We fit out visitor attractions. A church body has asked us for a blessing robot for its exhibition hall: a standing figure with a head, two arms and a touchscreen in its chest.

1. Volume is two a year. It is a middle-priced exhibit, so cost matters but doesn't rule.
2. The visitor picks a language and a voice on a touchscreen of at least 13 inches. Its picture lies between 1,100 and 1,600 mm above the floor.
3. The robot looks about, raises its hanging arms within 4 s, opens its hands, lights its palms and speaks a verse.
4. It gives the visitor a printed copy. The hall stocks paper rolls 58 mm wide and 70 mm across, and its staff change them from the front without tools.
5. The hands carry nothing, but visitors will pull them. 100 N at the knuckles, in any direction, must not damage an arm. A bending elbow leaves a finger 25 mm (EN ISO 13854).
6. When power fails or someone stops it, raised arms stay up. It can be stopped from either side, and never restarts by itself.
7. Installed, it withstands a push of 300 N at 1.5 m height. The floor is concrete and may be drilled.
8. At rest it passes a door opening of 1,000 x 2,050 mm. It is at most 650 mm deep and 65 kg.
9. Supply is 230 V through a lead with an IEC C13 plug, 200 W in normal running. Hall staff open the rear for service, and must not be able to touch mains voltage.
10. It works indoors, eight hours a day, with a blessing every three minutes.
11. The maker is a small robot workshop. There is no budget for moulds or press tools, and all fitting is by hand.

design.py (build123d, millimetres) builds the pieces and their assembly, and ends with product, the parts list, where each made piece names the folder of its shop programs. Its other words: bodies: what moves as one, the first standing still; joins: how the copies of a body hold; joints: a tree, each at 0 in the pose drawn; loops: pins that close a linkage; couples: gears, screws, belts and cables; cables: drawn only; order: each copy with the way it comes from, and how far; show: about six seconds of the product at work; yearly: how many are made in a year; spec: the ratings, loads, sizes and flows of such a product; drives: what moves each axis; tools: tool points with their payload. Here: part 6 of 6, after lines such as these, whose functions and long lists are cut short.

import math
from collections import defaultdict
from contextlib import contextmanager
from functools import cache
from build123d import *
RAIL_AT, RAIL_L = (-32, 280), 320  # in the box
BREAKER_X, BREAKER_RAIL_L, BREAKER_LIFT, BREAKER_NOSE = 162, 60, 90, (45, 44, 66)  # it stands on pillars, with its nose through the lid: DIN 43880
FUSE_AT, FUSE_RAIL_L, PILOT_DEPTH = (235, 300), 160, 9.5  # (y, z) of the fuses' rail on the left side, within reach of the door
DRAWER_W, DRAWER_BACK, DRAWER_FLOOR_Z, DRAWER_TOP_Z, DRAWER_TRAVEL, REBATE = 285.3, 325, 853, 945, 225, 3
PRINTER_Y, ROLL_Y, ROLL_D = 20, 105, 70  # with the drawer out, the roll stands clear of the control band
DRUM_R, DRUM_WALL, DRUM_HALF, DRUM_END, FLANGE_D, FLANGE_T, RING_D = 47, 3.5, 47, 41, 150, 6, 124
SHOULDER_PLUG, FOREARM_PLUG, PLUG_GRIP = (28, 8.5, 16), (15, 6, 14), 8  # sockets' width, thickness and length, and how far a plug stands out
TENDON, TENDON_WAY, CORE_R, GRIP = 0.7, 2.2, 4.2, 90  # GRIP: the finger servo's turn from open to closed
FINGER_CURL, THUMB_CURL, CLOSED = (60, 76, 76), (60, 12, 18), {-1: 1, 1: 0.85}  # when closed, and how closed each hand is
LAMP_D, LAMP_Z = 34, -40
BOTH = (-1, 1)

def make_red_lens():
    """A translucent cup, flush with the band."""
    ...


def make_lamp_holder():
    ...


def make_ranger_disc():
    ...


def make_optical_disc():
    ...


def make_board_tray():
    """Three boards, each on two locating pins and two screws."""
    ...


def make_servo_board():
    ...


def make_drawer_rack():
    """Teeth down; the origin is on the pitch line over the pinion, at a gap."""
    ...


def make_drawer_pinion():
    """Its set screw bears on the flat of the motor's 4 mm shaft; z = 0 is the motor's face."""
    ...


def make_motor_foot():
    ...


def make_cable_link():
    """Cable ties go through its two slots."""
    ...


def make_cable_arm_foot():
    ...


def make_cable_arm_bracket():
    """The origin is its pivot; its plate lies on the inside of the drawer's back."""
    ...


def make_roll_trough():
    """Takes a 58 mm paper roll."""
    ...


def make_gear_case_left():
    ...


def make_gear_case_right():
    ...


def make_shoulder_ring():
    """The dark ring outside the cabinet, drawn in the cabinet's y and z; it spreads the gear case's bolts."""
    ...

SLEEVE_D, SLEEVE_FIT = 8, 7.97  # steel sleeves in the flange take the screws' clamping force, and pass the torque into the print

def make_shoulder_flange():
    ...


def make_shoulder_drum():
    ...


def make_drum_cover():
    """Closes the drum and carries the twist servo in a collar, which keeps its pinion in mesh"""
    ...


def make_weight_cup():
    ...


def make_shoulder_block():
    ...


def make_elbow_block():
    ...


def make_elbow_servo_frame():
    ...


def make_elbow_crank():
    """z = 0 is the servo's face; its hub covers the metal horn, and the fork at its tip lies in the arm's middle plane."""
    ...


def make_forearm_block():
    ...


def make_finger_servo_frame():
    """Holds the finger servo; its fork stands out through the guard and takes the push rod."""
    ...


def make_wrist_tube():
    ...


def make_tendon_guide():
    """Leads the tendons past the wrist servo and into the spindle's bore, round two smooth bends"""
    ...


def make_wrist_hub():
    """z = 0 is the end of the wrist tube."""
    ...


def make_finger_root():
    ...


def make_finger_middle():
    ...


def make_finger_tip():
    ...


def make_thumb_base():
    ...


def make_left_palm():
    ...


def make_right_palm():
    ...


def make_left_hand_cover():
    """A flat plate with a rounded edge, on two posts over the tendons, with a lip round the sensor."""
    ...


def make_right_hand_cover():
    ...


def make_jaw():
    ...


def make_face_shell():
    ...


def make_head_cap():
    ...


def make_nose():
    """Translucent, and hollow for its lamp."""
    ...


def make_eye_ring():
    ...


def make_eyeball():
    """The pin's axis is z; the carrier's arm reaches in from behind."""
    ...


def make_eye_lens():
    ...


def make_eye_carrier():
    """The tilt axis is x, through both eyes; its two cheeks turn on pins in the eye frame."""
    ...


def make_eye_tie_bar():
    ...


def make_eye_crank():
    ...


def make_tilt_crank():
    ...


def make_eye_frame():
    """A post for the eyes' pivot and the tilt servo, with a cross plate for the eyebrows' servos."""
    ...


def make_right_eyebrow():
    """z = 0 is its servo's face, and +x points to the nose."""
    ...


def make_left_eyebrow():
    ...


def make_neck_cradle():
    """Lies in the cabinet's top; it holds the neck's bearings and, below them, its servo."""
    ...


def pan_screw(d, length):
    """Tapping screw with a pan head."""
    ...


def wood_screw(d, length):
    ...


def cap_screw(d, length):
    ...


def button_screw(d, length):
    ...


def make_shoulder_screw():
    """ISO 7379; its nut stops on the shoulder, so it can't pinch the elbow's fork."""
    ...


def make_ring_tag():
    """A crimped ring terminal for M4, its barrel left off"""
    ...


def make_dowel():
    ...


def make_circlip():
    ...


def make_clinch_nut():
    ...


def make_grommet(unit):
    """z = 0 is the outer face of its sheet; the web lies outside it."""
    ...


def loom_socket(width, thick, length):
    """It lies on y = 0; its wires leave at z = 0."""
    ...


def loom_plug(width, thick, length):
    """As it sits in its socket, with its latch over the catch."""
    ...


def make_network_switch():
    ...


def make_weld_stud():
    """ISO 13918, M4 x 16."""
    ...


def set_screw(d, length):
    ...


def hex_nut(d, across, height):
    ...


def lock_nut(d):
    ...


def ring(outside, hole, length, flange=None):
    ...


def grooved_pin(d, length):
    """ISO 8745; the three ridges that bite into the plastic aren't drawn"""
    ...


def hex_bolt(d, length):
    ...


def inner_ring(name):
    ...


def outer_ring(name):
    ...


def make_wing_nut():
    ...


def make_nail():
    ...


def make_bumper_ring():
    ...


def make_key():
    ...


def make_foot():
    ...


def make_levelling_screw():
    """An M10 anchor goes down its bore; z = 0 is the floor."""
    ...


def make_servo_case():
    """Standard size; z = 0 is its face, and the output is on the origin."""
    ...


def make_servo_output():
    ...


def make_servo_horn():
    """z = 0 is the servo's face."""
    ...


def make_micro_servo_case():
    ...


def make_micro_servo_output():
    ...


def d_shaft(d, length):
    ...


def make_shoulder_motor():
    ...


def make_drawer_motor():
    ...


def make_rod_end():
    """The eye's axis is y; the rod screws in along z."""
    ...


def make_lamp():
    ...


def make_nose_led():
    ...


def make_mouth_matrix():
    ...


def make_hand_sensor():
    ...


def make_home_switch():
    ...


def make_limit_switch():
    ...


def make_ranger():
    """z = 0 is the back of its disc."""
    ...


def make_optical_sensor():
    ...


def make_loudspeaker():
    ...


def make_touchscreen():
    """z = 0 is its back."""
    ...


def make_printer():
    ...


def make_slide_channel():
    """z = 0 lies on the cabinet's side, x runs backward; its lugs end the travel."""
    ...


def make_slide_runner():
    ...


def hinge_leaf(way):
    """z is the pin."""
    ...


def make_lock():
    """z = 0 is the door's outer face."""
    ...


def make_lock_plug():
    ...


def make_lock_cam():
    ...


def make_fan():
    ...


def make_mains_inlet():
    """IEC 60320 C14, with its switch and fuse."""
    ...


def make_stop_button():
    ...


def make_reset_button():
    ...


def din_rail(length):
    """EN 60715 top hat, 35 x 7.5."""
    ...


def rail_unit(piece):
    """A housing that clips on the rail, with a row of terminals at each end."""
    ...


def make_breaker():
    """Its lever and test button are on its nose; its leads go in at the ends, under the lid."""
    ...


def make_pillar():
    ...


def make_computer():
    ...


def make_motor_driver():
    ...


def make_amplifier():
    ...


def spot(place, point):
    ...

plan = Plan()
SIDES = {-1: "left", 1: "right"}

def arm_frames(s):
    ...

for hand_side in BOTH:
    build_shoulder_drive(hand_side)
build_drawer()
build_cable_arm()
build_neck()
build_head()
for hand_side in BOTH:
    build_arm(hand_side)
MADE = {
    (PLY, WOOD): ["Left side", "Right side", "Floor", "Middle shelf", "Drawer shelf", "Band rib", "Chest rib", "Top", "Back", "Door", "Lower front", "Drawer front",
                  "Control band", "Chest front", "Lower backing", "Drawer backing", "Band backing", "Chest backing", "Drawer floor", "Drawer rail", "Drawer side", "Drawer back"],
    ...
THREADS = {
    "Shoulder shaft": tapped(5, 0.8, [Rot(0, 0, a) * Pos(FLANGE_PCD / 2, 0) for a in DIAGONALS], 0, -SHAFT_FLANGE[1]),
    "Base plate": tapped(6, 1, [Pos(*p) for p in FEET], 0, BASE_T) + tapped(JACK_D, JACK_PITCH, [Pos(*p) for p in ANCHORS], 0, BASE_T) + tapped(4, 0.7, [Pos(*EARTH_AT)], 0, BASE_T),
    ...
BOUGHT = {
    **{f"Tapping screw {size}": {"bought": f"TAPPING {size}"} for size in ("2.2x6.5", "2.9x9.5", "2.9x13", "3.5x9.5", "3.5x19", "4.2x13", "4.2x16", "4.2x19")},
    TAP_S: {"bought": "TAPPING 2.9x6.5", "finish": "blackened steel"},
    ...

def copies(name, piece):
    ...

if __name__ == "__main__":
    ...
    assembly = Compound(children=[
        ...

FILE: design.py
        *copies("Shoulder flange", make_shoulder_flange()),  # Shoulder flange
        *copies("Shoulder drum", make_shoulder_drum()),  # Shoulder drum
        *copies("Drum cover", make_drum_cover()),  # Drum cover
        *copies("Weight cup", make_weight_cup()),  # Weight cup
        *copies("Shoulder block", make_shoulder_block()),  # Shoulder block
        *copies("Elbow block", make_elbow_block()),  # Elbow block
        *copies("Forearm block", make_forearm_block()),  # Forearm block
        *copies("Wrist tube", make_wrist_tube()),  # Wrist tube
        *copies("Wrist hub", make_wrist_hub()),  # Wrist hub
        *copies("Left hand cover", make_left_hand_cover()),  # Left hand cover
        *copies("Right hand cover", make_right_hand_cover()),  # Right hand cover
        *copies("Jaw", make_jaw()),  # Jaw
        *copies("Face shell", make_face_shell()),  # Face shell
        *copies("Head cap", make_head_cap()),  # Head cap
        *copies("Eye frame", make_eye_frame()),  # Eye frame
        *copies("Eye tie bar", make_eye_tie_bar()),  # Eye tie bar
        *copies("Eye crank", make_eye_crank()),  # Eye crank
        *copies("Tilt crank", make_tilt_crank()),  # Tilt crank
        *copies("Gear case left", make_gear_case_left()),  # Gear case left
        *copies("Gear case right", make_gear_case_right()),  # Gear case right
        *copies("Board tray", make_board_tray()),  # Board tray
        *copies("Motor foot", make_motor_foot()),  # Motor foot
        *copies("Roll trough", make_roll_trough()),  # Roll trough
        *copies("Lamp holder", make_lamp_holder()),  # Lamp holder
        *copies("Shoulder ring", make_shoulder_ring()),  # Shoulder ring
        *copies("Elbow servo frame", make_elbow_servo_frame()),  # Elbow servo frame
        *copies("Elbow crank", make_elbow_crank()),  # Elbow crank
        *copies("Finger servo frame", make_finger_servo_frame()),  # Finger servo frame
        *copies("Neck cradle", make_neck_cradle()),  # Neck cradle
        *copies("Eye ring", make_eye_ring()),  # Eye ring
        *copies("Eye lens", make_eye_lens()),  # Eye lens
        *copies("Left eyebrow", make_left_eyebrow()),  # Left eyebrow
        *copies("Right eyebrow", make_right_eyebrow()),  # Right eyebrow
        *copies("Ranger disc", make_ranger_disc()),  # Ranger disc
        *copies("Optical disc", make_optical_disc()),  # Optical disc
        *copies("Eyeball", make_eyeball()),  # Eyeball

        *copies("Nose", make_nose()),  # Nose
        *copies("Red lens", make_red_lens()),  # Red lens
        *copies("Left palm", make_left_palm()),  # Left palm
        *copies("Right palm", make_right_palm()),  # Right palm
        *copies("Thumb base", make_thumb_base()),  # Thumb base
        *copies("Finger root", make_finger_root()),  # Finger root
        *copies("Finger middle", make_finger_middle()),  # Finger middle
        *copies("Finger tip", make_finger_tip()),  # Finger tip
        *copies("Eye carrier", make_eye_carrier()),  # Eye carrier
        *copies("Drawer rack", make_drawer_rack()),  # Drawer rack
        *copies("Tendon guide", make_tendon_guide()),  # Tendon guide
        *copies("Cable link", make_cable_link()),  # Cable link
        *copies("Cable arm foot", make_cable_arm_foot()),  # Cable arm foot
        *copies("Cable arm bracket", make_cable_arm_bracket()),  # Cable arm bracket
        *copies("Drawer pinion", make_drawer_pinion()),  # Drawer pinion
        *copies("Servo board", make_servo_board()),  # Servo board
        *copies("Tapping screw 2.2x6.5", pan_screw(2.2, 6.5)),  # Tapping screw 2.2x6.5
        *copies("Tapping screw 2.9x9.5", pan_screw(2.9, 9.5)),  # Tapping screw 2.9x9.5
        *copies("Tapping screw 2.9x13", pan_screw(2.9, 13)),  # Tapping screw 2.9x13
        *copies("Tapping screw 3.5x9.5", pan_screw(3.5, 9.5)),  # Tapping screw 3.5x9.5
        *copies("Tapping screw 3.5x19", pan_screw(3.5, 19)),  # Tapping screw 3.5x19
        *copies("Tapping screw 4.2x13", pan_screw(4.2, 13)),  # Tapping screw 4.2x13
        *copies("Tapping screw 4.2x16", pan_screw(4.2, 16)),  # Tapping screw 4.2x16
        *copies("Tapping screw 4.2x19", pan_screw(4.2, 19)),  # Tapping screw 4.2x19
        *copies("Tapping screw 2.9x6.5", pan_screw(2.9, 6.5)),  # Tapping screw 2.9x6.5
        *copies("Wood screw 3x10", wood_screw(3, 10)),  # Wood screw 3x10
        *copies("Wood screw 3x12", wood_screw(3, 12)),  # Wood screw 3x12
        *copies("Cap screw M2x6", cap_screw(2, 6)),  # Cap screw M2x6
        *copies("Cap screw M3x8", cap_screw(3, 8)),  # Cap screw M3x8
        *copies("Cap screw M3x12", cap_screw(3, 12)),  # Cap screw M3x12
        *copies("Cap screw M3x30", cap_screw(3, 30)),  # Cap screw M3x30
        *copies("Cap screw M4x16", cap_screw(4, 16)),  # Cap screw M4x16
        *copies("Cap screw M5x12", cap_screw(5, 12)),  # Cap screw M5x12
        *copies("Cap screw M5x80", cap_screw(5, 80)),  # Cap screw M5x80
        *copies("Cap screw M5x100", cap_screw(5, 100)),  # Cap screw M5x100
        *copies("Cap screw M6x16", cap_screw(6, 16)),  # Cap screw M6x16
        *copies("Button screw M3x6", button_screw(3, 6)),  # Button screw M3x6
        *copies("Button screw M3x8", button_screw(3, 8)),  # Button screw M3x8
        *copies("Button screw M3x10", button_screw(3, 10)),  # Button screw M3x10
        *copies("Button screw M3x16", button_screw(3, 16)),  # Button screw M3x16
        *copies("Button screw M4x8", button_screw(4, 8)),  # Button screw M4x8
        *copies("Button screw M4x14", button_screw(4, 14)),  # Button screw M4x14
        *copies("Button screw M4x16", button_screw(4, 16)),  # Button screw M4x16
        *copies("Button screw M4x20", button_screw(4, 20)),  # Button screw M4x20
        *copies("Button screw M4x40", button_screw(4, 40)),  # Button screw M4x40
        *copies("Button screw M6x25", button_screw(6, 25)),  # Button screw M6x25
        *copies("Set screw M3x6", set_screw(3, 6)),  # Set screw M3x6
        *copies("Set screw M4x4", set_screw(4, 4)),  # Set screw M4x4
        *copies("Set screw M5x6", set_screw(5, 6)),  # Set screw M5x6
        *copies("Lock nut M4", lock_nut(4)),  # Lock nut M4
        *copies("Lock nut M5", lock_nut(5)),  # Lock nut M5
        *copies("Lock nut M6", lock_nut(6)),  # Lock nut M6
        *copies("Washer M5", ring(10, 5.3, 1)),  # Washer M5
        *copies("Washer M6", ring(12, 6.4, 1.6)),  # Washer M6
        *copies("Wide washer M6", ring(18, 6.4, 1.6)),  # Wide washer M6
        *copies("Ring tag", make_ring_tag()),  # Ring tag
        *copies("Nut M4", hex_nut(4, 7, 3.2)),  # Nut M4
        *copies("Nut M5", hex_nut(5, 8, 4.7)),  # Nut M5
        *copies("Clinch nut", make_clinch_nut()),  # Clinch nut
        *copies("Dowel", make_dowel()),  # Dowel
        *copies("Circlip", make_circlip()),  # Circlip
        *copies("Sleeve", ring(SLEEVE_D, 5.3, FLANGE_T)),  # Sleeve
        *copies("Terminal block grommet", make_grommet("Terminal block")),  # Terminal block grommet
        *copies("Logic supply grommet", make_grommet("Logic supply")),  # Logic supply grommet
        *copies("Printer supply grommet", make_grommet("Printer supply")),  # Printer supply grommet
        *copies("Drive supply grommet", make_grommet("Drive supply")),  # Drive supply grommet
        *copies("Stop relay grommet", make_grommet("Stop relay")),  # Stop relay grommet
        *copies("Safety relay grommet", make_grommet("Safety relay")),  # Safety relay grommet
        *copies("Loom socket", loom_socket(*SHOULDER_PLUG)),  # Loom socket
        *copies("Loom plug", loom_plug(*SHOULDER_PLUG)),  # Loom plug
        *copies("Forearm socket", loom_socket(*FOREARM_PLUG)),  # Forearm socket
        *copies("Forearm plug", loom_plug(*FOREARM_PLUG)),  # Forearm plug
        *copies("Pin 3x8", grooved_pin(3, 8)),  # Pin 3x8
        *copies("Pin 3x16", grooved_pin(3, 16)),  # Pin 3x16
        *copies("Pin 3x28", grooved_pin(3, 28)),  # Pin 3x28
        *copies("Bearing 6004 inner ring", inner_ring("6004")),  # Bearing 6004 inner ring
        *copies("Bearing 6004 outer ring", outer_ring("6004")),  # Bearing 6004 outer ring
        *copies("Bearing 6804 inner ring", inner_ring("6804")),  # Bearing 6804 inner ring
        *copies("Bearing 6804 outer ring", outer_ring("6804")),  # Bearing 6804 outer ring
        *copies("Bearing 6902 inner ring", inner_ring("6902")),  # Bearing 6902 inner ring
        *copies("Bearing 6902 outer ring", outer_ring("6902")),  # Bearing 6902 outer ring
        *copies("Shoulder screw", make_shoulder_screw()),  # Shoulder screw
        *copies("Weld stud", make_weld_stud()),  # Weld stud
        *copies("Servo horn", make_servo_horn()),  # Servo horn
        *copies("Switch nut", hex_nut(12, 18, 6)),  # Switch nut
        *copies("Nut M3", hex_nut(3, 5.5, 2.4)),  # Nut M3
        *copies("Bolt M8x25", hex_bolt(8, 25)),  # Bolt M8x25
        *copies("Wing nut", make_wing_nut()),  # Wing nut
        *copies("Bumper ring", make_bumper_ring()),  # Bumper ring
        *copies("Magnet", ring(6, 0, 3)),  # Magnet
        *copies("Nose lamp", make_nose_led()),  # Nose lamp
        *copies("Nail", make_nail()),  # Nail
        *copies("Key", make_key()),  # Key
        *copies("Foot", make_foot()),  # Foot
        *copies("Levelling screw", make_levelling_screw()),  # Levelling screw
        *copies("Elbow bush", ring(8, 6.03, 8, (12, 1))),  # Elbow bush
        *copies("Rod end", make_rod_end()),  # Rod end
        *copies("Servo", make_servo_case()),  # Servo
        *copies("Servo output", make_servo_output()),  # Servo output
        *copies("Wrist servo", make_servo_case()),  # Wrist servo
        *copies("Wrist servo output", make_servo_output()),  # Wrist servo output
        *copies("Elbow servo", make_servo_case()),  # Elbow servo
        *copies("Elbow servo output", make_servo_output()),  # Elbow servo output
        *copies("Micro servo", make_micro_servo_case()),  # Micro servo
        *copies("Micro servo output", make_micro_servo_output()),  # Micro servo output
        *copies("Shoulder motor", make_shoulder_motor()),  # Shoulder motor
        *copies("Shoulder motor shaft", d_shaft(8, 22)),  # Shoulder motor shaft
        *copies("Drawer motor", make_drawer_motor()),  # Drawer motor
        *copies("Drawer motor shaft", d_shaft(4, 14)),  # Drawer motor shaft
        *copies("Slide channel", make_slide_channel()),  # Slide channel
        *copies("Slide runner", make_slide_runner()),  # Slide runner
        *copies("Hinge leaf", hinge_leaf(-1)),  # Hinge leaf
        *copies("Hinge door leaf", hinge_leaf(1)),  # Hinge door leaf
        *copies("Lock", make_lock()),  # Lock
        *copies("Lock plug", make_lock_plug()),  # Lock plug
        *copies("Lock cam", make_lock_cam()),  # Lock cam
        *copies("Lock nut M19", ring(25, 19, 3)),  # Lock nut M19
        *copies("Lamp", make_lamp()),  # Lamp
        *copies("Mouth matrix", make_mouth_matrix()),  # Mouth matrix
        *copies("Hand sensor", make_hand_sensor()),  # Hand sensor
        *copies("Home switch", make_home_switch()),  # Home switch
        *copies("Limit switch", make_limit_switch()),  # Limit switch
        *copies("Ranger", make_ranger()),  # Ranger
        *copies("Optical sensor", make_optical_sensor()),  # Optical sensor
        *copies("Loudspeaker", make_loudspeaker()),  # Loudspeaker
        *copies("Touchscreen", make_touchscreen()),  # Touchscreen
        *copies("Printer", make_printer()),  # Printer
        *copies("Paper roll", ring(ROLL_D, 12, 58)),  # Paper roll
        *copies("Fan", make_fan()),  # Fan
        *copies("Mains inlet", make_mains_inlet()),  # Mains inlet
        *copies("Stop button", make_stop_button()),  # Stop button
        *copies("Reset button", make_reset_button()),  # Reset button
        *copies("Stop button nut", ring(30, 22.2, 6)),  # Stop button nut
        *copies("Mounting rail", din_rail(RAIL_L)),  # Mounting rail
        *copies("Breaker rail", din_rail(BREAKER_RAIL_L)),  # Breaker rail
        *copies("Fuse rail", din_rail(FUSE_RAIL_L)),  # Fuse rail
        *copies("Pillar", make_pillar()),  # Pillar
        *copies("Breaker", make_breaker()),  # Breaker
        *copies("Logic supply", rail_unit("Logic supply")),  # Logic supply
        *copies("Printer supply", rail_unit("Printer supply")),  # Printer supply
        *copies("Drive supply", rail_unit("Drive supply")),  # Drive supply
        *copies("Servo supply", rail_unit("Servo supply")),  # Servo supply
        *copies("Stop relay", rail_unit("Stop relay")),  # Stop relay
        *copies("Terminal block", rail_unit("Terminal block")),  # Terminal block
        *copies("Fuse block", rail_unit("Fuse block")),  # Fuse block
        *copies("Safety relay", rail_unit("Safety relay")),  # Safety relay
        *copies("Network switch", make_network_switch()),  # Network switch
        *copies("Computer", make_computer()),  # Computer
        *copies("Motor driver", make_motor_driver()),  # Motor driver
        *copies("Amplifier", make_amplifier()),  # Amplifier
    ])

BLESSING = {"shoulder": 138, "elbow": 25, "twist": 8, "wrist": 90}
product = {
    "name": "2 blessing robot",
    "yearly": 2,
    "pieces": {**{name: {"folder": name.lower().replace(" ", "_"), "material": material, "finish": finish, **({"threads": THREADS[name]} if name in THREADS else {})}
                  for (material, finish), names in MADE.items() for name in names}, **BOUGHT},
    "bodies": plan.bodies,
    "joins": plan.joins,
    "joints": plan.joints,
    "loops": plan.loops,
    "couples": plan.couples,
    "drives": plan.drives,
    "tools": [{"on": f"{SIDES[s].title()} palm-1", "at": tuple(spot(arm_frames(s)[3], (0, 0, LAMP_Z))), "payload_kg": 0} for s in BOTH],
    "cables": plan.cables,
    "order": plan.order,
    "show": [
        {"move": {"neck": 20, "left eye": 15, "left eyebrow": 20, "right eyebrow": 20}, "seconds": 0.6},
        {"move": {"neck": 0, "left eye": 0, "eye tilt": -10, **{f"{side} {joint}": value for side in SIDES.values() for joint, value in BLESSING.items()},
                  **{f"{SIDES[s]} fingers": -GRIP * CLOSED[s] for s in BOTH}}, "seconds": 2.2},
        {"light": True, "seconds": 0.8},
        {"move": {"eye tilt": 10, "left eyebrow": 0, "right eyebrow": 0, **{f"{side} {joint}": 0 for side in SIDES.values() for joint in (*BLESSING, "fingers")}}, "seconds": 1.8},
        {"move": {"drawer": DRAWER_TRAVEL}, "seconds": 1.2},
    ],
    "spec": {"size": [None, None, 1840], "grams": 50000, "volts": 230, "watts": 200},
}
